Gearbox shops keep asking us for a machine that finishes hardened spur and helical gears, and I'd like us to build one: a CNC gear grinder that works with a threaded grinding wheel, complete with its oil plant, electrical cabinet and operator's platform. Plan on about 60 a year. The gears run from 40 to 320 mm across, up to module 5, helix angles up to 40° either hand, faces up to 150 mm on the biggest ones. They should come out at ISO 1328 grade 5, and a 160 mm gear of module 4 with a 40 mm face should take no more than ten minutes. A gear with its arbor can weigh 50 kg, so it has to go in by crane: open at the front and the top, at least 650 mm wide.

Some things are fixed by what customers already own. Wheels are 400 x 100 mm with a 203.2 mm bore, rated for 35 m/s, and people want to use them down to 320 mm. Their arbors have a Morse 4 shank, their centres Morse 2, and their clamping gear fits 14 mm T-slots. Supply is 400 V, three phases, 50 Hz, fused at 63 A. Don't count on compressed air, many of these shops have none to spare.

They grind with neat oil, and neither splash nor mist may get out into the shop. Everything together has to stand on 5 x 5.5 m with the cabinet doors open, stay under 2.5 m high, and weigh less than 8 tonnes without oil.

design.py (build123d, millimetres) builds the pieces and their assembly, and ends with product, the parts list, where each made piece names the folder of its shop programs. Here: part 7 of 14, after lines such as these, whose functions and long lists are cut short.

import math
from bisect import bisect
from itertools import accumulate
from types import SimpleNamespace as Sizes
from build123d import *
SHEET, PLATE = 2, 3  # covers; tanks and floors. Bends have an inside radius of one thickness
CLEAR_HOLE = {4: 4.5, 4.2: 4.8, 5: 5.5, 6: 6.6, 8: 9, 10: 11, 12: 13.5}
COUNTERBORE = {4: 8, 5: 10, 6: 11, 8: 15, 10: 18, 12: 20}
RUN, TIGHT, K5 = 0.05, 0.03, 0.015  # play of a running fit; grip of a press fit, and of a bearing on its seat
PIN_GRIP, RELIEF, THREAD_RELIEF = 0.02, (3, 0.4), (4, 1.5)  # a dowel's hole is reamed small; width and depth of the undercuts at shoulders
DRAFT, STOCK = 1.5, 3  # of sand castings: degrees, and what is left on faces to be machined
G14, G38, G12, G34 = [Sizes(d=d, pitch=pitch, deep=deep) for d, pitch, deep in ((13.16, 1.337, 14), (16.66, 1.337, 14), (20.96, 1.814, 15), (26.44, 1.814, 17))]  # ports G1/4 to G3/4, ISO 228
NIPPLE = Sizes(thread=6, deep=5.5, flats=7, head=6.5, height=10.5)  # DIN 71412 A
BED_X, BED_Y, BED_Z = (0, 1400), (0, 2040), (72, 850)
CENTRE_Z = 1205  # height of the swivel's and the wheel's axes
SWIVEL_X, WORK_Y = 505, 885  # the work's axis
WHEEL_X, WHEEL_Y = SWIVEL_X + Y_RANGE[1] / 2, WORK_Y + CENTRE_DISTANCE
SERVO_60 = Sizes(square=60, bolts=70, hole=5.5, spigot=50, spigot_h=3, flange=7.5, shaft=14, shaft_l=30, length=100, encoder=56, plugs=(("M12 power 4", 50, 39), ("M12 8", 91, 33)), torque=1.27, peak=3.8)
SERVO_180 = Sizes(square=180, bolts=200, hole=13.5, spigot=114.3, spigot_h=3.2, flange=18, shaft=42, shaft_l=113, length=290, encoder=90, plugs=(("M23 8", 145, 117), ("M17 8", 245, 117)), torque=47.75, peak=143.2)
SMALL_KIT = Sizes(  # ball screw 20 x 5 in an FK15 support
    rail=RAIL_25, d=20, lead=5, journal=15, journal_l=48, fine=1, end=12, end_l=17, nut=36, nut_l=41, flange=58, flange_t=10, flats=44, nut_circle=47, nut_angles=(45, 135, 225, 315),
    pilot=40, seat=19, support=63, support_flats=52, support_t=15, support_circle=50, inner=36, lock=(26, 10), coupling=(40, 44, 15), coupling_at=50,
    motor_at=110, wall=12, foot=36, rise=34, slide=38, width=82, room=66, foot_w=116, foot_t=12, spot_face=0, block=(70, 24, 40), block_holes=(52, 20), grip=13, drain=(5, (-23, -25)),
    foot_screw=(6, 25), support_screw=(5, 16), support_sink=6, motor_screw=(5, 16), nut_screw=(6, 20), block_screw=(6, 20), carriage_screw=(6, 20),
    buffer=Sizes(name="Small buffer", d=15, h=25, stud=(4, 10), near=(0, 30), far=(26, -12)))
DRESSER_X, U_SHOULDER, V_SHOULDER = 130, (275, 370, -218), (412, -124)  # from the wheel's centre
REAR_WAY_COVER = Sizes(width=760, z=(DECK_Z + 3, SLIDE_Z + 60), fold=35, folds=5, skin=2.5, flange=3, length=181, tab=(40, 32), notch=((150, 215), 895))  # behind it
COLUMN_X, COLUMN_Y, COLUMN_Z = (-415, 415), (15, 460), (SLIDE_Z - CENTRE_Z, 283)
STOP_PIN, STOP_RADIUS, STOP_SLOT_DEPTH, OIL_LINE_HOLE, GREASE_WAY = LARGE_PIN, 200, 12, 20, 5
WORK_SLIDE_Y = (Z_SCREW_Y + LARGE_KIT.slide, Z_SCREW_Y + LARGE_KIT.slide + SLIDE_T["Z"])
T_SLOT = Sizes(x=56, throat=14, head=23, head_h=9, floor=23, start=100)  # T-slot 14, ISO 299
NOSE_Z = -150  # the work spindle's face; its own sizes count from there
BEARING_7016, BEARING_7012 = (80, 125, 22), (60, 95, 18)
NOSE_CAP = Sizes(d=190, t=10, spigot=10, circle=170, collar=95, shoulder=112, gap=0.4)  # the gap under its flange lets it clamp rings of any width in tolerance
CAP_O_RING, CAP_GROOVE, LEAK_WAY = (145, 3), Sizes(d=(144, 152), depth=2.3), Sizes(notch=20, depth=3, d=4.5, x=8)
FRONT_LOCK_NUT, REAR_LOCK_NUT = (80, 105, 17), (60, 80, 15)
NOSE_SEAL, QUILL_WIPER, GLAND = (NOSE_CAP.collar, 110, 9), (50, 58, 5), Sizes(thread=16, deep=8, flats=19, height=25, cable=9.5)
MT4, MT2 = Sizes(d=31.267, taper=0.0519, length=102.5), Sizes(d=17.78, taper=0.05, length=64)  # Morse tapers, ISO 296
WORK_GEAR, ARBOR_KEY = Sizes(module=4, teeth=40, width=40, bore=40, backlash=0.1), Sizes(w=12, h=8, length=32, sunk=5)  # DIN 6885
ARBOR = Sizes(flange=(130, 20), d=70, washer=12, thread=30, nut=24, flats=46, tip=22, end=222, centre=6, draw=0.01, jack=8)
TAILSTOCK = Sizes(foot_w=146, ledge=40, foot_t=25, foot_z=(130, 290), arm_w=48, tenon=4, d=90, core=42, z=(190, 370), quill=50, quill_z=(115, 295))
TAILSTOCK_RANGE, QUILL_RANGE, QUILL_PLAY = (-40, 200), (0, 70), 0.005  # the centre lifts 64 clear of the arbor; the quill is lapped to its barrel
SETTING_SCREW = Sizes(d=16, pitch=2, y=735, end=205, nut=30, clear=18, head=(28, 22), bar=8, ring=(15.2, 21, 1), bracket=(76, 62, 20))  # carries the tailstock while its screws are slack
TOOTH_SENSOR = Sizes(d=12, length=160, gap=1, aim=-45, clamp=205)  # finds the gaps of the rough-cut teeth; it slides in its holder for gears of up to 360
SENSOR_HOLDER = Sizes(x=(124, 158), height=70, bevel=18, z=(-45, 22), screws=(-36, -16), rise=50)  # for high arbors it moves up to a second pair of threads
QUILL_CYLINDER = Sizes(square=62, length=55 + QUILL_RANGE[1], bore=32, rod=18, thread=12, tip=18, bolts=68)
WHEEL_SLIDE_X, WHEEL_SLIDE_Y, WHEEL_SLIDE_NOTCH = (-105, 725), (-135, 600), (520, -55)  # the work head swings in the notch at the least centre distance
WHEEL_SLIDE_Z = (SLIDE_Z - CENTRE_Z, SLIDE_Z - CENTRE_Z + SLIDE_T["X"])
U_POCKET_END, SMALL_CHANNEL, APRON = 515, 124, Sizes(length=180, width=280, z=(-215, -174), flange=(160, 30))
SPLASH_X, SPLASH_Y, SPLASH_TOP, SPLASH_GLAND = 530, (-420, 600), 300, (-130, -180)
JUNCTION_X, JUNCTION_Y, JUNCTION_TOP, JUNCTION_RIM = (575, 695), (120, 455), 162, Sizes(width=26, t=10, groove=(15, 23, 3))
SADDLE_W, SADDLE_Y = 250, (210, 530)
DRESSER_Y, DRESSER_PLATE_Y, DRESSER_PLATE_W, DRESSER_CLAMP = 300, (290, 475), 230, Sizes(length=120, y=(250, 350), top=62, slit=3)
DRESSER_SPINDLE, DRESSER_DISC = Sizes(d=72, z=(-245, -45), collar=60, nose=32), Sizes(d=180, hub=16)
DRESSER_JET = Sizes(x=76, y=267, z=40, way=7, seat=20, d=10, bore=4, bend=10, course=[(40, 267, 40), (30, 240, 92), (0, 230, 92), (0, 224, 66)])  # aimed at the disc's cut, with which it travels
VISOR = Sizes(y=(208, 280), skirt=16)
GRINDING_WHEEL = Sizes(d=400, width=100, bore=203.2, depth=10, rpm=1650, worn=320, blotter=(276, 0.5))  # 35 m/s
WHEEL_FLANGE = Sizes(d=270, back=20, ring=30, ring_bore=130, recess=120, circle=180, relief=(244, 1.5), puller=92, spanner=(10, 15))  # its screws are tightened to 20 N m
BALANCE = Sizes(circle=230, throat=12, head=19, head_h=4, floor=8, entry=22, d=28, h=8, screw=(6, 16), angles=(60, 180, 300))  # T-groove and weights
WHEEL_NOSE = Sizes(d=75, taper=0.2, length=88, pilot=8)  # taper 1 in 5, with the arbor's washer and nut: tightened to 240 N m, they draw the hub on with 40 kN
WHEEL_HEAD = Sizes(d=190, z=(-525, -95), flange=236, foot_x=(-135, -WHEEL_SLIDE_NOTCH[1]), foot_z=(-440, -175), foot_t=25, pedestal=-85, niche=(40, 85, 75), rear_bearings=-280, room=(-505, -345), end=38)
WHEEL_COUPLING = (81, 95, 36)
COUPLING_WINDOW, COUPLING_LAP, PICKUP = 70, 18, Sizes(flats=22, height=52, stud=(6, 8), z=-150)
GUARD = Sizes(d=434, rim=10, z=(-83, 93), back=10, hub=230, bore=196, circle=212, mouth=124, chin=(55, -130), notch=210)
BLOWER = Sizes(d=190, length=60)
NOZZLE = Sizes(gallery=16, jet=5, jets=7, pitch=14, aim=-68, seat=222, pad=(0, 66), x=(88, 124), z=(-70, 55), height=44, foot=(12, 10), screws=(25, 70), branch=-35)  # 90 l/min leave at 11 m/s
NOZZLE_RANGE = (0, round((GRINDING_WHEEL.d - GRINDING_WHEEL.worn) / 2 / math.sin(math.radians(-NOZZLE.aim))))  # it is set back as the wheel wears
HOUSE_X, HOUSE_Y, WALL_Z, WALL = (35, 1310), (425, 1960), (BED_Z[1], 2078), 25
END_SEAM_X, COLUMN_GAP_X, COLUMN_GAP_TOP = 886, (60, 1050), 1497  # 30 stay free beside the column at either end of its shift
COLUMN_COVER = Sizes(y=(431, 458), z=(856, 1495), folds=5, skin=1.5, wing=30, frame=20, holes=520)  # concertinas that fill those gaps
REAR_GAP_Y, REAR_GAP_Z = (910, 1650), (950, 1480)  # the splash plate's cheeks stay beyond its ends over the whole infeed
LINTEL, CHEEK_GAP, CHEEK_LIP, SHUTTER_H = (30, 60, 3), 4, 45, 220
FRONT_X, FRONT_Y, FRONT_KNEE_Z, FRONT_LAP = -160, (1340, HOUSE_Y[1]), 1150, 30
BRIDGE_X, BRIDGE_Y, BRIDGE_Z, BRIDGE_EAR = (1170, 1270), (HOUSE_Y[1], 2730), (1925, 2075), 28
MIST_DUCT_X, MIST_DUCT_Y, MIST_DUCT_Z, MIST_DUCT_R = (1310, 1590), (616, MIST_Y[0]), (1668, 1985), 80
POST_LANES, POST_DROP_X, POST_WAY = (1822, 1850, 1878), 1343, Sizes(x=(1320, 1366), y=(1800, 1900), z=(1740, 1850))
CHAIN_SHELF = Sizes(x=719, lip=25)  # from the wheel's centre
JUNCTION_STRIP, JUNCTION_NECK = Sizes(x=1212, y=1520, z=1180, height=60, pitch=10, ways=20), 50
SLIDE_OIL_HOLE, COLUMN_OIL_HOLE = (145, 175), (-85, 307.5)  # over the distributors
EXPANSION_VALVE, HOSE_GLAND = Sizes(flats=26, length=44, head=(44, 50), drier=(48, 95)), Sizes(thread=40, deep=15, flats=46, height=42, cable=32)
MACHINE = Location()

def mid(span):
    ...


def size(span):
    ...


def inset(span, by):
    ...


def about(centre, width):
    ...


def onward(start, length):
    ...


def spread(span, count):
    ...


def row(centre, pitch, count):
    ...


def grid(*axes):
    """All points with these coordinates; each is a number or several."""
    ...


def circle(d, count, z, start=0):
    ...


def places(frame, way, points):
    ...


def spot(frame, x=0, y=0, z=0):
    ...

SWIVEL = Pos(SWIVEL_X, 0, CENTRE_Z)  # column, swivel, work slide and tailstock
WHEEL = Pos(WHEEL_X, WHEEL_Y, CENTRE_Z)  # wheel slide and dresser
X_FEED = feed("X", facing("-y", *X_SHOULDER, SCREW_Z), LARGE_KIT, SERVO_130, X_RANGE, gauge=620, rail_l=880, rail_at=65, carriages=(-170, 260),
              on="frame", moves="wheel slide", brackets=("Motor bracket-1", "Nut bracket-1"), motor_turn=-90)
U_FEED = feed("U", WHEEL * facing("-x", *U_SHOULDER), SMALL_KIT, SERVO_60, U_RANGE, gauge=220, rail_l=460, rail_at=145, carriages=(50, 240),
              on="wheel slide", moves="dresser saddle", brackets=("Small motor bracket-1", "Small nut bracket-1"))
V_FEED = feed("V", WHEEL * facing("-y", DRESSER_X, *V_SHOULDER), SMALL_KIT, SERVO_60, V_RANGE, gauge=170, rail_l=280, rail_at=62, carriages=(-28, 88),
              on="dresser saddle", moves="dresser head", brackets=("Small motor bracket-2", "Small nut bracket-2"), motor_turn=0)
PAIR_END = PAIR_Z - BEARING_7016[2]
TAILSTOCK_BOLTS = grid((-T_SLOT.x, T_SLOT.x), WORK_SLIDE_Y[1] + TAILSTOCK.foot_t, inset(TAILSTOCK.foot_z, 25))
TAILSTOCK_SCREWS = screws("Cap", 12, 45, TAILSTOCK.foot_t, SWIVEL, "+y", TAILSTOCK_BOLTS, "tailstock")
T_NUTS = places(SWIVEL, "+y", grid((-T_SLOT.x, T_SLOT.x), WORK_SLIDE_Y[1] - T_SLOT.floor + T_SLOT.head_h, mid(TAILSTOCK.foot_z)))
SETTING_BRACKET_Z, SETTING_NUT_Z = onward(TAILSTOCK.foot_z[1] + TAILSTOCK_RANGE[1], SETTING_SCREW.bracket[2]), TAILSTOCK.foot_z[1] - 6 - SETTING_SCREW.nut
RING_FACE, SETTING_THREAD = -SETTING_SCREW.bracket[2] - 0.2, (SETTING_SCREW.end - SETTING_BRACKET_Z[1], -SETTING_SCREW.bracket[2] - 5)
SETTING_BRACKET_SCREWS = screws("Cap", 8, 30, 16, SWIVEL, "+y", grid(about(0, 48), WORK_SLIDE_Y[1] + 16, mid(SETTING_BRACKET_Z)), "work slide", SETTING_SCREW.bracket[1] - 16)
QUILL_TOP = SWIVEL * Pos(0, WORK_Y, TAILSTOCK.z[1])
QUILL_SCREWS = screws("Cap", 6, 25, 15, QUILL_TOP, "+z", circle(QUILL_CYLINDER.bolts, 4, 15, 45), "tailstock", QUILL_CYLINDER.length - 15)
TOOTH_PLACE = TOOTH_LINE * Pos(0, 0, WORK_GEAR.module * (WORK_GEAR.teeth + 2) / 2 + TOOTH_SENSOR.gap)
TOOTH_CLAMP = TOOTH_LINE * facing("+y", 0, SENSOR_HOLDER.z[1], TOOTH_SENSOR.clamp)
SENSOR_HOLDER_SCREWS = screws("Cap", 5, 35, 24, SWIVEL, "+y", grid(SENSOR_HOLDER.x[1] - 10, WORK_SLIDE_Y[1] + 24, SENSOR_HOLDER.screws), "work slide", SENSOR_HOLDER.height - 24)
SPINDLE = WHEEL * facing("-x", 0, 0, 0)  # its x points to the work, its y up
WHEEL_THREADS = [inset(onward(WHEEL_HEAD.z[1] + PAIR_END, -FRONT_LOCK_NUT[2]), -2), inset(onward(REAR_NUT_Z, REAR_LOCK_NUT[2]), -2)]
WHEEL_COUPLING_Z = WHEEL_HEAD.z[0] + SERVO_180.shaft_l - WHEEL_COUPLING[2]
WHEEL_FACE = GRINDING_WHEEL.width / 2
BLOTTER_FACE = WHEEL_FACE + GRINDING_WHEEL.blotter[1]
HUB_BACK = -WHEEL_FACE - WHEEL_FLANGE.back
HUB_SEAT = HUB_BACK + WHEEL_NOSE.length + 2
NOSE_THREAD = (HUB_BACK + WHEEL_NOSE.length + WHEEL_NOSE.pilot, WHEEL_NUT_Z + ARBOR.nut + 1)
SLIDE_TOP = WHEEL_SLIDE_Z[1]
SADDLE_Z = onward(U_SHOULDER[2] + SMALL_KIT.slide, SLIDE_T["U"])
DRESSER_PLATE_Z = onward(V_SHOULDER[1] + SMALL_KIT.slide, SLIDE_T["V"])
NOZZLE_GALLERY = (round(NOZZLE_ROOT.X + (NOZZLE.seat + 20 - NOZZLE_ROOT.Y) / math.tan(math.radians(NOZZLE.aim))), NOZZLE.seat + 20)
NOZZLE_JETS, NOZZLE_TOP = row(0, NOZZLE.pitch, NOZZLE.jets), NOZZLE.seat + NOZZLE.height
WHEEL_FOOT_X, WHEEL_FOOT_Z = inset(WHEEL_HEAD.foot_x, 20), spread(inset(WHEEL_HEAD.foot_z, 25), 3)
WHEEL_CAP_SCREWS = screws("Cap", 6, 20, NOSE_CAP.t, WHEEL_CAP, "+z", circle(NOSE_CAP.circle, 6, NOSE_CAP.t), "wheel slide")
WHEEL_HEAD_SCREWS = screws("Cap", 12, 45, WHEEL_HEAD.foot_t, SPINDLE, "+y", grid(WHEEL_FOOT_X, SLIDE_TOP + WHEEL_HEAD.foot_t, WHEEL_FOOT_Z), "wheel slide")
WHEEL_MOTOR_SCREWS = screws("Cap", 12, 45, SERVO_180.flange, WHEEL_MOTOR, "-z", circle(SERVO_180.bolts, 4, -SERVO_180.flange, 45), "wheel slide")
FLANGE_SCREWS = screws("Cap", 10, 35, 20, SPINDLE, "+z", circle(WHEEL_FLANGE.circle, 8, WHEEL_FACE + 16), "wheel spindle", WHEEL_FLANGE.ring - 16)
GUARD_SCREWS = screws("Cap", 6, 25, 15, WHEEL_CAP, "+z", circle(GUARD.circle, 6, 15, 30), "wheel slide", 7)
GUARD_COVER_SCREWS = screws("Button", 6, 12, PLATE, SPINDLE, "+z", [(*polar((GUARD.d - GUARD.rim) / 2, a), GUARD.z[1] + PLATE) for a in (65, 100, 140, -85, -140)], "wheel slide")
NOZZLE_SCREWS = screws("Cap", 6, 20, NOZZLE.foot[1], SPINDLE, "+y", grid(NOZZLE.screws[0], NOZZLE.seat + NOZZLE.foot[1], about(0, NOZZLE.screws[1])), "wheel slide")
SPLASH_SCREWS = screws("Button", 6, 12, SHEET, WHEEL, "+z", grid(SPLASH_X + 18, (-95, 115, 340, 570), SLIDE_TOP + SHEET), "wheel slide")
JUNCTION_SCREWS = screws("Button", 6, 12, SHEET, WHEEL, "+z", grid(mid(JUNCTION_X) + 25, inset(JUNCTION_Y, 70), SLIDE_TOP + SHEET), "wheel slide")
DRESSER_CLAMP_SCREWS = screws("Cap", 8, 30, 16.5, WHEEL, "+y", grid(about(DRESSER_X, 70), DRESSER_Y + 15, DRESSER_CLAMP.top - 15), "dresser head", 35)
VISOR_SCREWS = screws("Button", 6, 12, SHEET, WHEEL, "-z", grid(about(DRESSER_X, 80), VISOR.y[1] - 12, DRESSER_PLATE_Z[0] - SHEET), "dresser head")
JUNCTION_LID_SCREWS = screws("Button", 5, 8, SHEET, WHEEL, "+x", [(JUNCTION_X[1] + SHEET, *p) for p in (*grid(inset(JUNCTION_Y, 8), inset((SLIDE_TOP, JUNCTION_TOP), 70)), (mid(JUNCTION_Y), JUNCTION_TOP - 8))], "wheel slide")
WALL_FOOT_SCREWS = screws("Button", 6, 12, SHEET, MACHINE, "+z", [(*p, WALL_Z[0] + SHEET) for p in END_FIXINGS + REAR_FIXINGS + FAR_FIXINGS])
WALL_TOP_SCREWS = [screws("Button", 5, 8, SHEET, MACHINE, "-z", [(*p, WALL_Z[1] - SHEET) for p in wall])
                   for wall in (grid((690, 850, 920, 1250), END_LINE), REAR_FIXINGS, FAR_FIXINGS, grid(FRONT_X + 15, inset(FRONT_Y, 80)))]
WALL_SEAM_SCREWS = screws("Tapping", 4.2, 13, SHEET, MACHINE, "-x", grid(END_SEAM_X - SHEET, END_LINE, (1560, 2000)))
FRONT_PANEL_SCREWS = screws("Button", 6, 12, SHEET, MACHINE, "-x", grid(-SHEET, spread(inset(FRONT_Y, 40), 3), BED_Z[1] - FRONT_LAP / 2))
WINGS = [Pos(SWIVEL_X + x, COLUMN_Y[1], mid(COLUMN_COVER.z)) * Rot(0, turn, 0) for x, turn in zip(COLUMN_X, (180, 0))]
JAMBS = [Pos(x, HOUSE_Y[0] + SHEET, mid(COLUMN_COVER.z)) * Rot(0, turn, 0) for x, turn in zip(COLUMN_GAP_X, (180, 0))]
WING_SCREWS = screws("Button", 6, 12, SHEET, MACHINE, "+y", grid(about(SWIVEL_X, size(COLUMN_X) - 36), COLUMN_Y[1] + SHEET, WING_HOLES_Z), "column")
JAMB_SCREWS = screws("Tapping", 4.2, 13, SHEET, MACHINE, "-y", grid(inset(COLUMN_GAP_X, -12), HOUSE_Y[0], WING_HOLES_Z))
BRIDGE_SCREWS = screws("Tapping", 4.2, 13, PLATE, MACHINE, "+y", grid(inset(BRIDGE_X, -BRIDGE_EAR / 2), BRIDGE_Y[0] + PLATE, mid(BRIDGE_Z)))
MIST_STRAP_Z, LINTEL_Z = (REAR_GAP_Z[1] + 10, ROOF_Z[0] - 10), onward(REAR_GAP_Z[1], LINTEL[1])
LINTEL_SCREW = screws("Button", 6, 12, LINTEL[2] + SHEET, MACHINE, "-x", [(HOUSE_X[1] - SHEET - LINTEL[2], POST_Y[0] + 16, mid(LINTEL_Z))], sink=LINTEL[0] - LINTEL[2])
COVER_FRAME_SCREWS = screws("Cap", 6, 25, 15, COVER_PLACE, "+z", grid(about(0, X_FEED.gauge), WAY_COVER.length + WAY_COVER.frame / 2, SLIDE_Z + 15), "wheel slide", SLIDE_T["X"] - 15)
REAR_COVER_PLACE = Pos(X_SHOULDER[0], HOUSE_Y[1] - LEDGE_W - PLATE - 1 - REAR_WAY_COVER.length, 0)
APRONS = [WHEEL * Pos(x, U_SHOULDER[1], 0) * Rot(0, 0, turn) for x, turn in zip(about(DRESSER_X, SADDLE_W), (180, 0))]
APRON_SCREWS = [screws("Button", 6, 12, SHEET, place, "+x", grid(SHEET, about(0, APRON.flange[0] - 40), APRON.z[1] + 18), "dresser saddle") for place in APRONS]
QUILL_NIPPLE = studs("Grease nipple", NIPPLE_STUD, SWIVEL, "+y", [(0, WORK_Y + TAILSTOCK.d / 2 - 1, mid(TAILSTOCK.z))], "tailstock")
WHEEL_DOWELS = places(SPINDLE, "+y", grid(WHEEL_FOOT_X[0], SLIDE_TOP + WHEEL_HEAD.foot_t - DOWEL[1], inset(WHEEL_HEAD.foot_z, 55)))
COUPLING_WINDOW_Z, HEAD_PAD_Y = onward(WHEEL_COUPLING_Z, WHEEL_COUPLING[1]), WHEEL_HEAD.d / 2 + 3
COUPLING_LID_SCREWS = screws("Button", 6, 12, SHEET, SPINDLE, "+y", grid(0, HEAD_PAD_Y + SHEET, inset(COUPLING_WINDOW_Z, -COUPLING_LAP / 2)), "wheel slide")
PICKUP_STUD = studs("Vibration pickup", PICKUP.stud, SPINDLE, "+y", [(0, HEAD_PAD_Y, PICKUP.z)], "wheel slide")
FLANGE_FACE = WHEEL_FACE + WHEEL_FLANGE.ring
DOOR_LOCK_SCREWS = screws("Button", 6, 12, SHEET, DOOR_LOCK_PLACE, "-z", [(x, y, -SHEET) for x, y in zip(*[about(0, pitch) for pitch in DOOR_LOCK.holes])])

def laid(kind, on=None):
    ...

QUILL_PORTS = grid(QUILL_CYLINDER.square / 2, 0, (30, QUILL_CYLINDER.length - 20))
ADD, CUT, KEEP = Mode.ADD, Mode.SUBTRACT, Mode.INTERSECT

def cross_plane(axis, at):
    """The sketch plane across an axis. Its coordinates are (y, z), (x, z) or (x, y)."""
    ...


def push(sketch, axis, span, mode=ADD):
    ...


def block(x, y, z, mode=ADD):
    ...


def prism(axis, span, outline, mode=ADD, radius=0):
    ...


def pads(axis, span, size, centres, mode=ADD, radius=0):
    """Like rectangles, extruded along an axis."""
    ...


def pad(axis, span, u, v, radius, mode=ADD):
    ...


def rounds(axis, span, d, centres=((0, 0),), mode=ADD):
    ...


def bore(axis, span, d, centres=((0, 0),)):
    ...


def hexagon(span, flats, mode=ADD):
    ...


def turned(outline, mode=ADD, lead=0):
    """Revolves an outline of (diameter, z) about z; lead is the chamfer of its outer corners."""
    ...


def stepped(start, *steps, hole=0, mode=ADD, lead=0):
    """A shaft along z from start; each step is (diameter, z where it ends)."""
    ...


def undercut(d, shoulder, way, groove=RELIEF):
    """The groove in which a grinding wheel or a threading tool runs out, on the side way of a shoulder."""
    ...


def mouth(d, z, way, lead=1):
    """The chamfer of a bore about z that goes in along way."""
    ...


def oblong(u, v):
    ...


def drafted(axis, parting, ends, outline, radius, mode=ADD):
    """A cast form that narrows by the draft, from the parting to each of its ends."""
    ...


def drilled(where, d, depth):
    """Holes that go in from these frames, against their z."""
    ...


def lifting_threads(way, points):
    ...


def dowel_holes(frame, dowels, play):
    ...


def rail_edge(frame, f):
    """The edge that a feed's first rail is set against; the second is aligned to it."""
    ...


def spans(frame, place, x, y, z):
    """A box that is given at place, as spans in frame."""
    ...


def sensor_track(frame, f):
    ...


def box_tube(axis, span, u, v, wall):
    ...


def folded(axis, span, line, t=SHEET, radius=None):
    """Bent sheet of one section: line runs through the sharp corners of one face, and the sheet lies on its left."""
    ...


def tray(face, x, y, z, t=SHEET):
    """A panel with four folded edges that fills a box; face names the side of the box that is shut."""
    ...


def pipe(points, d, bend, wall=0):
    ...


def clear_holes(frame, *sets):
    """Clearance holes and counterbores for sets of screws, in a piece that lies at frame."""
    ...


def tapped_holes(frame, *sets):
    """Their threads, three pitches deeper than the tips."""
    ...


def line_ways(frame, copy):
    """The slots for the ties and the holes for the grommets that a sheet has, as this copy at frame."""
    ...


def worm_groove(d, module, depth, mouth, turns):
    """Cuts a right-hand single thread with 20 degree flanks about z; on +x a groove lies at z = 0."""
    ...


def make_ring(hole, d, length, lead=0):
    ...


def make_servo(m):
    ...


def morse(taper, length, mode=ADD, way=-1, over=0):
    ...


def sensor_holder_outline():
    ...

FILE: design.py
def make_sensor_holder():
    h, s = SENSOR_HOLDER, TOOTH_SENSOR
    with BuildPart() as holder:
        prism("z", h.z, sensor_holder_outline())
        drilled([SWIVEL.inverse() * TOOTH_PLACE * Pos(0, 0, s.length)], s.d + RUN, s.length)
        drilled([SWIVEL.inverse() * TOOTH_CLAMP], BALANCE.screw[0], h.z[1])
        clear_holes(SWIVEL, SENSOR_HOLDER_SCREWS)
    return holder.part


def make_arbor_washer():  # on the wheel spindle it carries the nut's pull over the mouth of the hub's taper
    return make_ring(WORK_GEAR.bore + 0.2, ARBOR.d, ARBOR.washer, 0.5)


def make_hexagon_nut(d, flats, height):
    with BuildPart() as nut:
        hexagon((0, height), flats)
        turned([(d, 0), (flats, 0), (1.2 * flats, 0.06 * flats), (1.2 * flats, height - 0.06 * flats), (flats, height), (d, height)], KEEP)
    return nut.part


def tailstock_casting():
    t, face = TAILSTOCK, WORK_SLIDE_Y[1]
    drafted("x", 0, about(0, t.foot_w), oblong((face - t.tenon - 2 * STOCK, face + t.foot_t + STOCK), t.foot_z), 4)
    drafted("x", 0, about(0, t.arm_w), [(face, t.foot_z[0] + 4), (WORK_Y, t.z[0] + 20), (WORK_Y, t.z[1] - 30), (SETTING_SCREW.y + 30, t.foot_z[1] - 6), (face, t.foot_z[1] - 6)], 4)
    with BuildPart() as barrel:
        rounds("z", inset(t.z, -2 * STOCK), t.d, [(0, WORK_Y)])
        with BuildPart(mode=KEEP):
            drafted("x", 0, about(0, t.d + 2), oblong(about(WORK_Y, 2 * t.d), inset(t.z, -STOCK - 1)), 4)
    add(barrel.part)


def make_tailstock():
    t, face, tall = TAILSTOCK, WORK_SLIDE_Y[1], inset(TAILSTOCK.z, -30)
    with BuildPart() as body:
        tailstock_casting()
        edges = [-t.foot_w, *about(-T_SLOT.x, T_SLOT.throat - RUN), *about(T_SLOT.x, T_SLOT.throat - RUN), t.foot_w]
        for k, x in enumerate(zip(edges, edges[1:])):  # the sole, with a tenon in each T-slot
            block(x, onward(face - t.tenon * (k % 2), -20), inset(t.foot_z, -30), CUT)
        for span, d in (((tall[0], t.z[0]), t.d + 4), ((t.z[1], tall[1]), t.d + 4), (t.z, t.quill), (onward(t.z[0], QUILL_WIPER[2]), QUILL_WIPER[1])):
            bore("z", span, d, [(0, WORK_Y)])
        for end, way in zip(t.foot_z, (1, -1)):  # milled seats for the screws' heads
            pads("z", onward(end, way * t.ledge), (60, 30), grid(about(0, 2 * T_SLOT.x + 18), face + t.foot_t + 15), CUT, 10.5)
        drilled([SWIVEL.inverse() * QUILL_NIPPLE.seats[0] * Pos(0, 0, 2)], COUNTERBORE[NIPPLE.thread], 2)
        clear_holes(SWIVEL, TAILSTOCK_SCREWS)
        bore("y", onward(face, -t.tenon), T_SLOT.throat + 2, [(x, z) for x, y, z in TAILSTOCK_BOLTS])
        tapped_holes(SWIVEL, QUILL_SCREWS, QUILL_NIPPLE)
        bore("y", onward(WORK_Y, t.d / 2), GREASE_WAY - 1, [(0, mid(t.z))])
        bore("z", t.foot_z, SETTING_SCREW.d, [(0, SETTING_SCREW.y)])
        bore("z", (t.foot_z[0], SETTING_NUT_Z), SETTING_SCREW.clear, [(0, SETTING_SCREW.y)])
    return body.part


def make_setting_screw_bracket():  # also the tailstock's upper stop
    s = SETTING_SCREW
    with BuildPart() as bracket:
        block(about(0, s.bracket[0]), onward(WORK_SLIDE_Y[1], s.bracket[1]), SETTING_BRACKET_Z)
        bore("z", SETTING_BRACKET_Z, s.d + 2 * RUN, [(0, s.y)])
        clear_holes(SWIVEL, SETTING_BRACKET_SCREWS)
    return bracket.part


def make_setting_screw():  # M16 locks itself; it is turned with a tommy bar
    s, groove = SETTING_SCREW, RING_FACE
    with BuildPart() as screw:
        stepped(s.end - SETTING_BRACKET_Z[1], (s.d, 0), s.head, lead=1)
        stepped(groove - s.ring[2] - 0.1, (s.d + 1, groove), hole=s.ring[0], mode=CUT)  # for a ring DIN 471
        bore("x", about(0, s.head[0]), s.bar, [(0, s.head[1] / 2)])
    return screw.part


def make_retaining_ring():
    hole, d, t = SETTING_SCREW.ring
    with BuildPart() as ring:
        stepped(RING_FACE - t, (d, RING_FACE), hole=hole)
        block(about(0, 3), (-d, 0), onward(RING_FACE, -t), CUT)
    return ring.part


def make_t_nut():  # a long one for two screws, with the section of DIN 508 for T-slot 14
    length = about(0, size(TAILSTOCK.foot_z) - 26)
    with BuildPart() as nut:
        block(about(0, T_SLOT.head - 1), length, (-8, 0))
        block(about(0, T_SLOT.throat - 0.3), length, (0, 8))
        tapped_holes(T_NUTS[0], TAILSTOCK_SCREWS)
    return nut.part


def make_quill():  # MT2 socket
    length = TAILSTOCK.quill_z[1] - TAILSTOCK.quill_z[0]
    with BuildPart() as quill:
        rounds("z", (0, length), TAILSTOCK.quill - QUILL_PLAY)
        chamfer(quill.edges().filter_by(GeomType.CIRCLE), 1)
        morse(MT2, MT2.length + 5, CUT, 1)
        bore("z", onward(length, -QUILL_CYLINDER.tip - 6), QUILL_CYLINDER.thread)
    return quill.part


def make_live_centre():
    tip = NOSE_Z + ARBOR.end - ARBOR.centre - TAILSTOCK.quill_z[0] + 0.1
    with BuildPart() as centre:
        turned([(0, tip), (18, tip + 9 / math.tan(math.radians(30))), (18, -30), (36, -30), (44, -24), (44, -3), (MT2.d, -3), (MT2.d, 0), (0, 0)])
        morse(MT2, MT2.length, ADD, 1)
    return centre.part


def make_quill_cylinder():
    c = QUILL_CYLINDER
    with BuildPart() as cylinder:
        pad("z", (0, c.length), about(0, c.square), about(0, c.square), 4)
        stepped(0, (c.rod + 0.1, 25), (c.bore, 40 + QUILL_RANGE[1]), mode=CUT)
        drilled(places(MACHINE, "+x", QUILL_PORTS), 8, c.square / 2)
        clear_holes(QUILL_TOP, QUILL_SCREWS)
    return cylinder.part


def make_quill_rod():
    c, quill = QUILL_CYLINDER, TAILSTOCK.quill_z[1] - TAILSTOCK.z[1]
    with BuildPart() as rod:
        stepped(quill - c.tip, (c.thread, quill), (c.rod, 25), (c.bore - 0.1, 40))
    return rod.part


# ======== Wheel slide, wheel head and dresser ========
def wheel_slide_casting(span=WHEEL_SLIDE_Z):
    (x0, x1), (y0, y1), (notch_x, notch_y) = WHEEL_SLIDE_X, WHEEL_SLIDE_Y, WHEEL_SLIDE_NOTCH
    prism("z", span, [(x0, notch_y), (notch_x, notch_y), (notch_x, y0), (x1, y0), (x1, y1), (x0, y1)], radius=12)
    pads("z", (span[0], WHEEL_SLIDE_Z[0] + 65), (160, 100), grid((135, 455), (70, 195)) + grid(475, 495), CUT, 20)  # cored
    x, y, z = spans(WHEEL, REAR_COVER_PLACE, about(0, REAR_WAY_COVER.width + 10), (0, REAR_WAY_COVER.length), inset(REAR_WAY_COVER.z, -5))
    block((x0, x[1]), y, z, CUT)  # the rear bellows fold into this step


def traverse_pocket():
    """The room of the dresser's traverse drive; its end takes the far buffer."""
    return (U_SHOULDER[0] - U_FEED.stop, U_POCKET_END), about(U_SHOULDER[1], SMALL_CHANNEL), (U_SHOULDER[2] - SMALL_KIT.foot, SLIDE_TOP)


def plug_pocket():
    return spans(WHEEL, U_FEED.motor_place, about(0, 28), (40, 92), (-SERVO_60.length - 6, -34))


def make_wheel_slide():
    with BuildPart() as slide:
        wheel_slide_casting()
        rail_edge(WHEEL, U_FEED)
        for (x, y, z), corner in ((traverse_pocket(), 10), (plug_pocket(), 10), (sensor_track(WHEEL, X_FEED), 6)):
            pad("z", z, x, y, corner, CUT)
        bore("z", WHEEL_SLIDE_Z, 16, [(traverse_pocket()[0][0] + 40, U_SHOULDER[1])])  # drains the pocket
        lifting_threads("+z", grid(inset(WHEEL_SLIDE_X, 22), (-25, WHEEL_SLIDE_Y[1] - 60), SLIDE_TOP))
        dowel_holes(WHEEL, WHEEL_DOWELS, -PIN_GRIP)
        clear_holes(WHEEL, X_FEED.carriage_screws, X_FEED.block_screws, COVER_FRAME_SCREWS)
        tapped_holes(WHEEL, WHEEL_HEAD_SCREWS, U_FEED.rail_screws, U_FEED.foot_screws, SPLASH_SCREWS, JUNCTION_SCREWS)
        bore("z", WHEEL_SLIDE_Z, 16, [SLIDE_OIL_HOLE])
    return slide.part


def wheel_head_pads():
    """On its top: one for the lid over the coupling, one for the lifting eye and the pickup; each as spans in x and z."""
    lid = inset(COUPLING_WINDOW_Z, -COUPLING_LAP)
    return [(about(0, COUPLING_WINDOW + 2 * COUPLING_LAP), lid), (about(0, 40), (lid[1] - 12, PICKUP.z + 22))]


def wheel_head_niches():
    """The front of the foot stands back for the work head, so its screws sit in niches under the barrel."""
    h, (depth, height, width) = WHEEL_HEAD, WHEEL_HEAD.niche
    return [(onward(h.foot_x[1], -depth), onward(SLIDE_TOP + h.foot_t, height), about(z, width)) for z in WHEEL_FOOT_Z]


def wheel_head_casting(stock=0):
    h, (back, face) = WHEEL_HEAD, WHEEL_HEAD.z
    stepped(back, (h.d - 20, h.foot_z[0]), (h.d, face - 15), (h.flange, face + stock))
    pad("z", (back - stock, h.room[0]), about(0, h.d), about(0, h.d), 15)
    pad("y", (SLIDE_TOP - stock, 0), (h.pedestal, h.foot_x[1]), h.foot_z, 12)
    pad("y", (SLIDE_TOP - stock, SLIDE_TOP + h.foot_t), h.foot_x, h.foot_z, 12)
    pad("y", onward(SLIDE_TOP, h.foot_t + 6), (-h.d / 2 - 2, h.foot_x[1]), h.foot_z, 12)
    for x, y, z in wheel_head_niches():
        pad("x", (x[0] + stock, x[1]), inset(y, stock), inset(z, stock), 10, CUT)
    for x, z in wheel_head_pads():
        pad("y", (0, HEAD_PAD_Y + stock), x, z, 10)
    pad("y", (SLIDE_TOP - stock, -h.d / 2), inset((h.pedestal, h.foot_x[1] - h.niche[0]), 22), inset(h.foot_z, 25), 15, CUT)  # cored
    bore("z", h.room, 130)
    pad("y", (0, HEAD_PAD_Y + stock), about(0, COUPLING_WINDOW), COUPLING_WINDOW_Z, 15, CUT)  # to reach the coupling


def wheel_head_bores():
    """From the face in: the front bearings, their shoulder, and the seat in which the rear pair floats; each (diameter, z where it ends)."""
    h = WHEEL_HEAD
    return [(BEARING_7016[1], h.z[1] + PAIR_END), (NOSE_CAP.shoulder, h.rear_bearings + 10), (BEARING_7012[1], h.room[1])]


def make_wheel_head():
    h = WHEEL_HEAD
    with BuildPart() as head:
        wheel_head_casting()
        stepped(h.z[1], *wheel_head_bores(), mode=CUT)
        mouth(BEARING_7016[1], h.z[1], -1)
        bore("y", (-h.flange / 2, -NOSE_CAP.shoulder / 2), LEAK_WAY.d, [(LEAK_WAY.x, h.z[1] - NOSE_CAP.spigot + LEAK_WAY.d / 2 + 0.2)])  # leak drain, beside a screw of the guard
        bore("z", (h.z[0], h.room[0]), SERVO_180.spigot + TIGHT)
        lifting_threads("+y", [(0, HEAD_PAD_Y, h.rear_bearings + 30)])
        dowel_holes(SPINDLE, WHEEL_DOWELS, PIN_GRIP)
        clear_holes(SPINDLE, WHEEL_HEAD_SCREWS)
        tapped_holes(SPINDLE, WHEEL_CAP_SCREWS, WHEEL_MOTOR_SCREWS, GUARD_SCREWS, COUPLING_LID_SCREWS, PICKUP_STUD)
    return head.part


def make_coupling_lid():
    with BuildPart() as lid:
        pad("y", onward(HEAD_PAD_Y, SHEET), *wheel_head_pads()[0], 10)
        clear_holes(SPINDLE, COUPLING_LID_SCREWS)
    return lid.part


def make_vibration_pickup():  # for the balancing controller in the pendant
    with BuildPart() as pickup:
        stepped(-PICKUP.stud[1], (PICKUP.stud[0], 0), (PICKUP.flats - 1, PICKUP.height - 12), (12, PICKUP.height))
        hexagon((0, 10), PICKUP.flats)
    return pickup.part


def wheel_taper(length, mode=ADD, d=WHEEL_NOSE.d):
    turned([(0, HUB_BACK), (d, HUB_BACK), (d - WHEEL_NOSE.taper * length, HUB_BACK + length), (0, HUB_BACK + length)], mode)


def make_wheel_spindle():
    n, h, collar = WHEEL_NOSE, WHEEL_HEAD, WHEEL_HEAD.z[1] - NOSE_CAP.spigot
    with BuildPart() as spindle:
        stepped(NOSE_THREAD[1], (ARBOR.thread, NOSE_THREAD[0]), (WORK_GEAR.bore, HUB_BACK - 4), (NOSE_CAP.collar, collar), (BEARING_7016[0] + K5, WHEEL_THREADS[0][1]), (FRONT_LOCK_NUT[0], WHEEL_THREADS[0][0]),
                (70, h.rear_bearings), (BEARING_7012[0] + K5, WHEEL_THREADS[1][1]), (REAR_LOCK_NUT[0], WHEEL_THREADS[1][0]),
                (h.end, WHEEL_COUPLING_Z + WHEEL_COUPLING[1] - WHEEL_COUPLING[2]), lead=1)
        rounds("z", onward(HUB_BACK, -4), n.d)
        wheel_taper(n.length)
        undercut(ARBOR.thread, NOSE_THREAD[0], 1, THREAD_RELIEF)
        for nut, shoulder, span in zip((FRONT_LOCK_NUT, REAR_LOCK_NUT), (collar, h.rear_bearings), WHEEL_THREADS):
            undercut(nut[0], shoulder, -1)
            undercut(nut[0], span[1], -1, THREAD_RELIEF)
    return spindle.part


def motor_blower():
    with BuildPart() as cowl:
        rounds("z", (-BLOWER.length, 0), BLOWER.d)
        fillet(cowl.edges().group_by(Axis.Z)[0], 18)
        bore("z", (12 - BLOWER.length, 0), BLOWER.d - 24)
        with BuildSketch(Plane.XY.offset(-BLOWER.length)):  # air grille
            for radius in (70, 58, 46, 34):
                Circle(radius)
                Circle(radius - 7, mode=CUT)
            with PolarLocations(0, 3):
                Rectangle(BLOWER.d, 7, mode=CUT)
        extrude(amount=12, mode=CUT)
    return cowl.part


def make_wheel_motor():
    with BuildPart() as motor:
        add(make_servo(SERVO_180))
        add(Pos(0, 0, 0.3 * SERVO_180.encoder - SERVO_180.length) * motor_blower())
    return motor.part


def make_wheel_hub():  # it bears on the wheel only by an outer land, clear of the bore's edge
    f, seat = WHEEL_FLANGE, GRINDING_WHEEL.bore - 2 * RUN
    with BuildPart() as hub:
        stepped(HUB_BACK, (f.d, -BLOTTER_FACE), (seat, WHEEL_FACE - 4), lead=1)
        stepped(-BLOTTER_FACE - f.relief[1], (f.relief[0], -BLOTTER_FACE), hole=seat + 0.5, mode=CUT)
        bore("z", (HUB_SEAT, WHEEL_FACE), f.recess)
        wheel_taper(HUB_SEAT - HUB_BACK, CUT, WHEEL_NOSE.d - TIGHT)  # the nut draws it tight
        lifting_threads("+z", circle(f.puller, 3, HUB_SEAT))  # for the puller, by which the crane also carries the wheel set
        bore("z", (HUB_BACK, HUB_SEAT), CLEAR_HOLE[8], circle(f.puller, 3, 0))  # oil drains from them
        tapped_holes(SPINDLE, FLANGE_SCREWS)
    return hub.part


def make_wheel_flange():
    f, b, floor = WHEEL_FLANGE, BALANCE, FLANGE_FACE - BALANCE.floor
    with BuildPart() as ring:
        stepped(BLOTTER_FACE, (f.d, FLANGE_FACE), hole=f.ring_bore, lead=1)
        bore("z", onward(BLOTTER_FACE, f.relief[1]), f.relief[0])  # its land matches the hub's
        bore("z", onward(FLANGE_FACE, -f.spanner[1]), f.spanner[0], circle(f.circle, 2, 0, 22.5))  # a pin spanner holds the spindle here against the nut
        for width, top in ((b.throat, FLANGE_FACE), (b.head, floor + b.head_h)):
            stepped(floor, (b.circle + width, top), hole=b.circle - width, mode=CUT)
        bore("z", (floor, FLANGE_FACE), b.entry, circle(b.circle, 2, 0, 90))  # where the weights go in
        clear_holes(SPINDLE, FLANGE_SCREWS)
    return ring.part


def make_balancing_weight():  # its set screw jacks it up against the lips of the groove
    b = BALANCE
    with BuildPart() as weight:
        stepped(0.5, (b.head - 1, b.head_h), (b.throat - 0.5, b.floor + 0.5), (b.d, b.floor + b.h), hole=b.screw[0])
        chamfer(weight.edges().group_by(Axis.Z)[-1].sort_by(SortBy.RADIUS)[-1], 1)
    return weight.part


def make_grinding_wheel():  # dressed as a worm of one start, for the work's module; it comes with a blotter on each face
    w, m = GRINDING_WHEEL, WORK_GEAR.module
    with BuildPart() as wheel:
        stepped(-WHEEL_FACE, (w.d, WHEEL_FACE), hole=w.bore)
        worm_groove(w.d, m, w.depth, math.pi * m / 2 + 2.5 * m * math.tan(math.radians(20)), 10)
        stepped(-BLOTTER_FACE, (w.blotter[0], BLOTTER_FACE), hole=w.bore + 10)
    return wheel.part


def guard_openings(span):
    (x, y), lip, far = GUARD.chin, GUARD.mouth, GUARD.d
    prism("z", span, [(x, -far), (far, -far), (far, far), (lip, far), (lip, y + lip - x), (x, y)], CUT)  # toward the work; cut back below for the work head
    pad("z", span, (-GUARD.d, -GUARD.mouth), about(0, GUARD.notch), 10, CUT)  # for the dresser


def wheel_guard_casting(stock=0):
    g = GUARD
    stepped(WHEEL_HEAD.z[1] - stock, (g.hub, g.z[0]), (g.d, g.z[1] + stock), hole=g.bore)
    guard_openings(inset(g.z, -stock))
    block(NOZZLE.pad, (g.hub / 2, NOZZLE.seat + stock), about(0, GRINDING_WHEEL.width))
    pad("y", (g.hub / 2, g.d / 2), (NOZZLE.pad[1], g.d / 2), about(0, GRINDING_WHEEL.width + 12), 6, CUT)  # for the jets
    bore("z", (g.z[0] + g.back, g.z[1] + stock), g.d - 2 * g.rim)


def make_wheel_guard():
    with BuildPart() as guard:
        wheel_guard_casting()
        clear_holes(SPINDLE, GUARD_SCREWS)
        tapped_holes(SPINDLE, GUARD_COVER_SCREWS, NOZZLE_SCREWS)
    return guard.part


def make_wheel_guard_cover():
    span = onward(GUARD.z[1], PLATE)
    with BuildPart() as cover:
        rounds("z", span, GUARD.d + 4)
        guard_openings(span)
        clear_holes(SPINDLE, GUARD_COVER_SCREWS)
    return cover.part


def make_oil_nozzle():  # a row of jets across the wheel, on slots; inlet G3/4, branch to the dresser G1/4
    n, (back, front) = NOZZLE, NOZZLE.x
    with BuildPart() as nozzle:
        prism("z", n.z, [(n.foot[0], n.seat), (front - 20, n.seat), (front, n.seat + 20 / math.tan(math.radians(-n.aim))), (front, NOZZLE_TOP), (back, NOZZLE_TOP),
                         (back, n.seat + n.foot[1]), (n.foot[0], n.seat + n.foot[1])])
        bore("z", (n.z[0], NOZZLE_JETS[-1] + n.jet), n.gallery, [NOZZLE_GALLERY])
        bore("z", onward(n.z[0], G34.deep), G34.d, [NOZZLE_GALLERY])
        with Locations(*[Plane((*NOZZLE_GALLERY, z), z_dir=(*polar(1, n.aim), 0)).location for z in NOZZLE_JETS]):
            Cylinder(n.jet / 2, n.height, align=(Align.CENTER, Align.CENTER, Align.MIN), mode=CUT)
        for span, d in (((NOZZLE_GALLERY[1], NOZZLE_TOP), DRESSER_JET.way), (onward(NOZZLE_TOP, -G14.deep), G14.d)):
            bore("y", span, d, [(NOZZLE_GALLERY[0], n.branch)])
        with BuildSketch(cross_plane("y", n.seat)) as slots:
            with Locations(*grid(n.screws[0] + mid(NOZZLE_RANGE), about(0, n.screws[1]))):
                SlotOverall(size(NOZZLE_RANGE) + CLEAR_HOLE[NOZZLE_SCREWS.d], CLEAR_HOLE[NOZZLE_SCREWS.d])
        push(slots, "y", (0, n.foot[1]), CUT)
    return nozzle.part


def make_splash_plate():  # travels behind the opening in the rear wall; its top is folded to a lipped shelf for the drag chain
    s, foot = CHAIN_SHELF, SPLASH_X + 35
    with BuildPart() as plate:
        folded("y", SPLASH_Y, [(s.x, SPLASH_TOP + s.lip), (s.x, SPLASH_TOP), (SPLASH_X, SPLASH_TOP), (SPLASH_X, SLIDE_TOP), (foot, SLIDE_TOP)])
        pads("x", onward(SPLASH_X, SHEET), (SERVO_180.square + 4,) * 2, [(0, 0)], CUT, 6)
        for place, d in junction_glands():
            if place.position.X < JUNCTION_X[0]:
                drilled([place * Pos(0, 0, PLATE)], d + 13, 2 * PLATE)
        bore("x", onward(SPLASH_X, SHEET), HOSE_GLAND.thread + 0.5, [SPLASH_GLAND])
        clear_holes(WHEEL, SPLASH_SCREWS)
        line_ways(WHEEL, "Splash plate-1")
    return plate.part


def cheek_outline(floor):
    """The room between the splash plate and the rear wall, under the lintel."""
    near, far, under = SPLASH_X + SHEET, HOUSE_X[1] - SHEET - CHEEK_GAP - WHEEL_X, LINTEL_Z[0] - CHEEK_GAP - CENTRE_Z
    top, lip = SPLASH_TOP - SHEET, CHAIN_SHELF.x
    return [(near + PLATE, floor), (far, floor), (far, under), (lip, under), (lip, top), (near + PLATE, top), (near, top - PLATE), (near, floor + PLATE)]


def make_rear_splash_cheek():  # shuts the way round the splash plate into the work room
    with BuildPart() as cheek:
        prism("y", onward(SPLASH_Y[1], -SHEET), cheek_outline(SLIDE_TOP + SHEET))
    return cheek.part


def make_front_splash_cheek():  # likewise; its floor and lip reach to the wheel slide
    outline, toe, end = cheek_outline(SLIDE_TOP + 3 * SHEET), SPLASH_X + 36, WHEEL_SLIDE_Y[0] - 1
    far = outline[1][0]
    with BuildPart() as cheek:
        prism("y", onward(SPLASH_Y[0], SHEET), outline)
        folded("x", (toe, far - 3 * SHEET), [(SPLASH_Y[0], SLIDE_TOP + CHEEK_LIP), (SPLASH_Y[0], SLIDE_TOP), (end, SLIDE_TOP)])
        folded("y", (SPLASH_Y[0] + 3 * SHEET, end), [(far, SLIDE_TOP - CHEEK_LIP), (far, SLIDE_TOP + SHEET), (toe, SLIDE_TOP + SHEET)])
    return cheek.part


def make_motor_shutter():  # runs close behind the rear wall, so that no arm gets between the wheel motor and the end of the opening
    far, side = cheek_outline(0)[1][0], -SERVO_180.square / 2 - 6
    with BuildPart() as shutter:
        folded("z", about(0, SHUTTER_H), [(far, SPLASH_Y[0] + SHEET), (far, side), (SPLASH_X + SHEET, side)])
    return shutter.part


def junction_glands():
    return [(WHEEL.inverse() * mark.place, math.ceil(2 * mark.d) / 2) for mark in laid("gland", "Junction box-1")]


def junction_ring(span, outer, inner, mode=ADD):
    """A band round the junction box's mouth, between two distances from its outside."""
    with BuildSketch(cross_plane("x", span[0])) as sketch:
        with Locations((mid(JUNCTION_Y), mid((SLIDE_TOP, JUNCTION_TOP)))):
            for by, how in ((outer, ADD), (inner, CUT)):
                RectangleRounded(size(JUNCTION_Y) - 2 * by, JUNCTION_TOP - SLIDE_TOP - 2 * by, 3, mode=how)
    push(sketch, "x", span, mode)

def make_junction_box():
    height, s = (SLIDE_TOP, JUNCTION_TOP), JUNCTION_STRIP
    strip = spot(WHEEL.inverse(), s.x, s.y, s.z)
    with BuildPart() as box:
        pad("x", JUNCTION_X, JUNCTION_Y, height, 4)
        pad("x", (JUNCTION_X[0] + SHEET, JUNCTION_X[1]), inset(JUNCTION_Y, SHEET), inset(height, SHEET), 2, CUT)
        junction_ring(onward(JUNCTION_X[1], -JUNCTION_RIM.t), 1, JUNCTION_RIM.width)
        junction_ring(onward(JUNCTION_X[1], -JUNCTION_RIM.groove[2]), *JUNCTION_RIM.groove[:2], CUT)
        junction_ring(onward(JUNCTION_X[1], -JUNCTION_RIM.groove[2]), *inset(JUNCTION_RIM.groove[:2], 1))  # the gasket, as the lid squeezes it
        block((JUNCTION_X[0] + SHEET, strip.X + 16), about(strip.Y, s.ways * s.pitch), about(strip.Z, s.height))  # the terminals
        for side in (-1, 1):
            bore("z", onward(strip.Z + side * s.height / 2, -side * 12), 6, grid(strip.X, row(strip.Y, s.pitch, s.ways)))
        for place, d in junction_glands():  # each has a sealing insert with a hole for every cable; those in the back reach through the splash plate
            x, y, z = place.position
            axis, span, at = ("x", onward(JUNCTION_X[0], -JUNCTION_NECK), (y, z)) if x < JUNCTION_X[0] else ("y", onward(JUNCTION_Y[0], -22), (x, z))
            rounds(axis, span, d + 12, [at])
            bore(axis, inset(span, -SHEET), d, [at])
            bore(axis, (span[0] + 16, span[1] + SHEET), d + 7, [at])
        clear_holes(WHEEL, JUNCTION_SCREWS)
        tapped_holes(WHEEL, JUNCTION_LID_SCREWS)
    return box.part


def make_junction_lid():
    with BuildPart() as lid:
        pad("x", onward(JUNCTION_X[1], SHEET), JUNCTION_Y, (SLIDE_TOP + 1, JUNCTION_TOP), 4)
        clear_holes(WHEEL, JUNCTION_LID_SCREWS)
    return lid.part


def make_dresser_saddle():  # the end of its channel takes the far buffer
    with BuildPart() as saddle:
        pad("z", SADDLE_Z, about(DRESSER_X, SADDLE_W), SADDLE_Y, 5)
        rail_edge(WHEEL, V_FEED)
        pad("z", (V_SHOULDER[1] - SMALL_KIT.foot, SADDLE_Z[1]), about(DRESSER_X, SMALL_CHANNEL), (V_SHOULDER[0] - V_FEED.stop, SADDLE_Y[1] + 20), 12, CUT)
        clear_holes(WHEEL, U_FEED.carriage_screws, U_FEED.block_screws)
        tapped_holes(WHEEL, V_FEED.rail_screws, V_FEED.foot_screws, *APRON_SCREWS)
    return saddle.part


def make_saddle_apron():  # roofs the traverse's rails and screw against the grit from dressing
    (low, top), (front, back), (width, height) = APRON.z, about(0, APRON.width), APRON.flange
    with BuildPart() as apron:
        folded("x", (3 * SHEET, APRON.length), [(back, low), (back, top), (front, top), (front, low)])
        folded("y", about(0, width), [(0, top + height), (0, top - SHEET), (4 * SHEET, top - SHEET)])
        clear_holes(APRONS[0], APRON_SCREWS[0])
    return apron.part


def dresser_head_casting():
    c, sole = DRESSER_CLAMP, DRESSER_PLATE_Z[0] - STOCK
    drafted("z", sole, [DRESSER_PLATE_Z[1]], oblong(about(DRESSER_X, DRESSER_PLATE_W), DRESSER_PLATE_Y), 8)
    drafted("z", sole, [c.top], oblong(about(DRESSER_X, c.length), c.y), 8)


def make_dresser_head():  # a slit clamp for the dressing spindle
    c, along = DRESSER_CLAMP, about(DRESSER_X, 2 * DRESSER_PLATE_W)
    with BuildPart() as head:
        dresser_head_casting()
        block(along, SADDLE_Y, onward(DRESSER_PLATE_Z[0], -STOCK), CUT)
        bore("x", along, DRESSER_SPINDLE.d, [(DRESSER_Y, 0)])
        block(along, about(DRESSER_Y, c.slit), (0, c.top), CUT)
        clear_holes(WHEEL, V_FEED.carriage_screws, V_FEED.block_screws, DRESSER_CLAMP_SCREWS)
        tapped_holes(WHEEL, DRESSER_CLAMP_SCREWS, VISOR_SCREWS)
        j = DRESSER_JET  # the oil's way, from the hose on top to the jet
        for span, d in (((along[0], j.x), j.seat), (onward(j.x, G14.deep), G14.d), ((j.x, DRESSER_X + j.way), j.way)):
            bore("x", span, d, [(j.y, j.z)])
        for span, d in ((onward(c.top, -G14.deep), G14.d), ((j.z, c.top), j.way - 0.5)):
            bore("z", span, d, [(DRESSER_X, j.y)])
    return head.part


def make_dresser_jet():
    j = DRESSER_JET
    with BuildPart() as jet:
        pipe([(j.x, j.y, j.z), *j.course], j.d, j.bend, (j.d - j.bore) / 2)
        rounds("x", onward(j.x, -8), j.seat - 2, [(j.y, j.z)])
        rounds("x", onward(j.x, 10), G14.d, [(j.y, j.z)])
        bore("x", (j.x - 8, j.x + 10), j.bore, [(j.y, j.z)])
    return jet.part


def make_dresser_visor():  # roofs the front ends of the infeed's rails and screw
    (left, right), top = about(DRESSER_X, DRESSER_PLATE_W), DRESSER_PLATE_Z[0]
    with BuildPart() as visor:
        folded("y", VISOR.y, [(right, top - VISOR.skirt), (right, top), (left, top), (left, top - VISOR.skirt)])
        clear_holes(WHEEL, VISOR_SCREWS)
    return visor.part


def make_dressing_spindle():
    s = DRESSER_SPINDLE
    with BuildPart() as case:
        rounds("z", s.z, s.d)
        pads("y", (0, s.d / 2 + 8), (46, 26), [(0, s.z[0] + 20)], radius=4)  # base of the two plugs
        bore("z", s.z, 30.2)
    return case.part


def make_dressing_shaft():
    s, hub = DRESSER_SPINDLE, DRESSER_DISC.hub / 2
    with BuildPart() as shaft:
        stepped(s.z[0] + 2, (30, s.z[1] + 1), (s.collar, -hub), (s.nose, hub - 1), (ARBOR.thread, hub + ARBOR.nut))
    return shaft.part


def make_dressing_disc():  # its flanks are those of the wheel's groove
    d, hub, flank = DRESSER_DISC.d, DRESSER_DISC.hub / 2, 1.2 + 14 * math.tan(math.radians(20))
    half = [(DRESSER_SPINDLE.nose, hub), (d - 70, hub), (d - 60, flank), (d - 28, flank), (d, 1.2)]
    with BuildPart() as disc:
        turned(half + [(across, -z) for across, z in half[::-1]])
    return disc.part


# ======== Enclosure ========
def mitred_tube(length, tube, where=(), *sets):
    """A side of a frame, with the threads that any of its copies needs."""
    width, height, wall = tube
    with BuildPart() as member:
        box_tube("x", about(0, length), (0, width), (0, height), wall)
        prism("z", (0, height), [(-length / 2, 0), (length / 2, 0), (0, length / 2)], KEEP)
        for place in where:
            tapped_holes(place, *sets)
    return member.part


def end_wall(x):
    with BuildPart() as panel:
        tray("-y", x, onward(HOUSE_Y[0], WALL), WALL_Z)
        block(COLUMN_GAP_X, onward(HOUSE_Y[0], WALL), (WALL_Z[0], COLUMN_GAP_TOP), CUT)
        clear_holes(MACHINE, WALL_FOOT_SCREWS, *WALL_TOP_SCREWS, WALL_SEAM_SCREWS, JAMB_SCREWS)
        tapped_holes(MACHINE, WALL_SEAM_SCREWS)
    return panel.part


def make_wide_end_wall():
    return end_wall((HOUSE_X[0], END_SEAM_X))


def make_narrow_end_wall():
    return end_wall((END_SEAM_X, HOUSE_X[1]))


def make_column_wing():  # the end frame with which a concertina is screwed to the column
    c = COLUMN_COVER
    with BuildPart() as wing:
        folded("z", about(0, size(c.z)), [(-c.wing, 0), (SHEET, 0), (SHEET, c.y[0] - COLUMN_Y[1])])
        clear_holes(WINGS[1], WING_SCREWS)
    return wing.part


def make_wall_jamb():  # its other end frame, on the wall
    c = COLUMN_COVER
    with BuildPart() as jamb:
        folded("z", about(0, size(c.z)), [(0, c.y[1] - HOUSE_Y[0] - SHEET), (0, 0), (c.frame, 0)])
        tapped_holes(JAMBS[1], JAMB_SCREWS)
    return jamb.part


def make_column_cover(x):  # keeps hands and spray from the gap beside the column while it shifts
    c = COLUMN_COVER
    ridges = [(at, c.y[k % 2]) for k, at in enumerate(spread((x[0], x[1] - c.skin), 2 * c.folds + 1))]
    with BuildPart() as cover:
        prism("z", c.z, ridges + [(at + c.skin, y) for at, y in ridges[::-1]])
        pads("z", c.z, (c.skin, size(c.y)), grid(inset(x, c.skin / 2), mid(c.y)))
    return cover.part


def make_rear_wall():
    skin = onward(HOUSE_X[1], -SHEET)
    with BuildPart() as panel:
        tray("+x", onward(HOUSE_X[1], -WALL), inset(HOUSE_Y, WALL), WALL_Z)
        pad("x", skin, REAR_GAP_Y, REAR_GAP_Z, 10, CUT)
        pad("x", skin, inset(MIST_DUCT_Y, 60), inset(MIST_DUCT_Z, 30), 20, CUT)
        clear_holes(MACHINE, WALL_FOOT_SCREWS, *WALL_TOP_SCREWS, LINTEL_SCREW)
        pad("x", skin, POST_WAY.y, POST_WAY.z, 12, CUT)
        line_ways(MACHINE, "Rear wall-1")
    return panel.part


def make_lintel():  # inside the rear wall, over its opening: it leads the mist collector's moment to the post and the corner
    with BuildPart() as lintel:
        box_tube("y", inset(HOUSE_Y, WALL + 2 * SHEET), onward(HOUSE_X[1] - SHEET, -LINTEL[0]), LINTEL_Z, LINTEL[2])
        clear_holes(MACHINE, LINTEL_SCREW)
    return lintel.part


def make_far_wall():
    with BuildPart() as panel:
        tray("+y", HOUSE_X, onward(HOUSE_Y[1], -WALL), WALL_Z)
        pad("y", onward(HOUSE_Y[1], -SHEET), inset(BRIDGE_X, 8), inset(BRIDGE_Z, 12), 10, CUT)
        clear_holes(MACHINE, WALL_FOOT_SCREWS, *WALL_TOP_SCREWS)
        tapped_holes(MACHINE, BRIDGE_SCREWS)
    return panel.part


def knee(outer_x, knee_z, inner_x, shift=0):
    """The two corners of a front's 45 degree slope; shift moves them inside the sheet."""
    return [(outer_x + shift, knee_z + shift / 2), (inner_x + shift, knee_z + shift / 2 - (inner_x - outer_x))]


def make_front_panel():
    with BuildPart() as panel:
        folded("y", FRONT_Y, [(FRONT_X + WALL, WALL_Z[1]), (FRONT_X, WALL_Z[1]), *knee(FRONT_X, FRONT_KNEE_Z, -SHEET), (-SHEET, BED_Z[1] - FRONT_LAP)])
        clear_holes(MACHINE, FRONT_PANEL_SCREWS, *WALL_TOP_SCREWS, DOOR_LOCK_SCREWS)
    return panel.part


def make_front_cheek():
    top = WALL_Z[1] - SHEET
    with BuildPart() as cheek:
        prism("y", onward(FRONT_Y[1], -SHEET), [(HOUSE_X[0], top), (FRONT_X + SHEET, top), *knee(FRONT_X, FRONT_KNEE_Z, -SHEET, SHEET), (0, BED_Z[1]), (HOUSE_X[0], BED_Z[1])], radius=3)
    return cheek.part
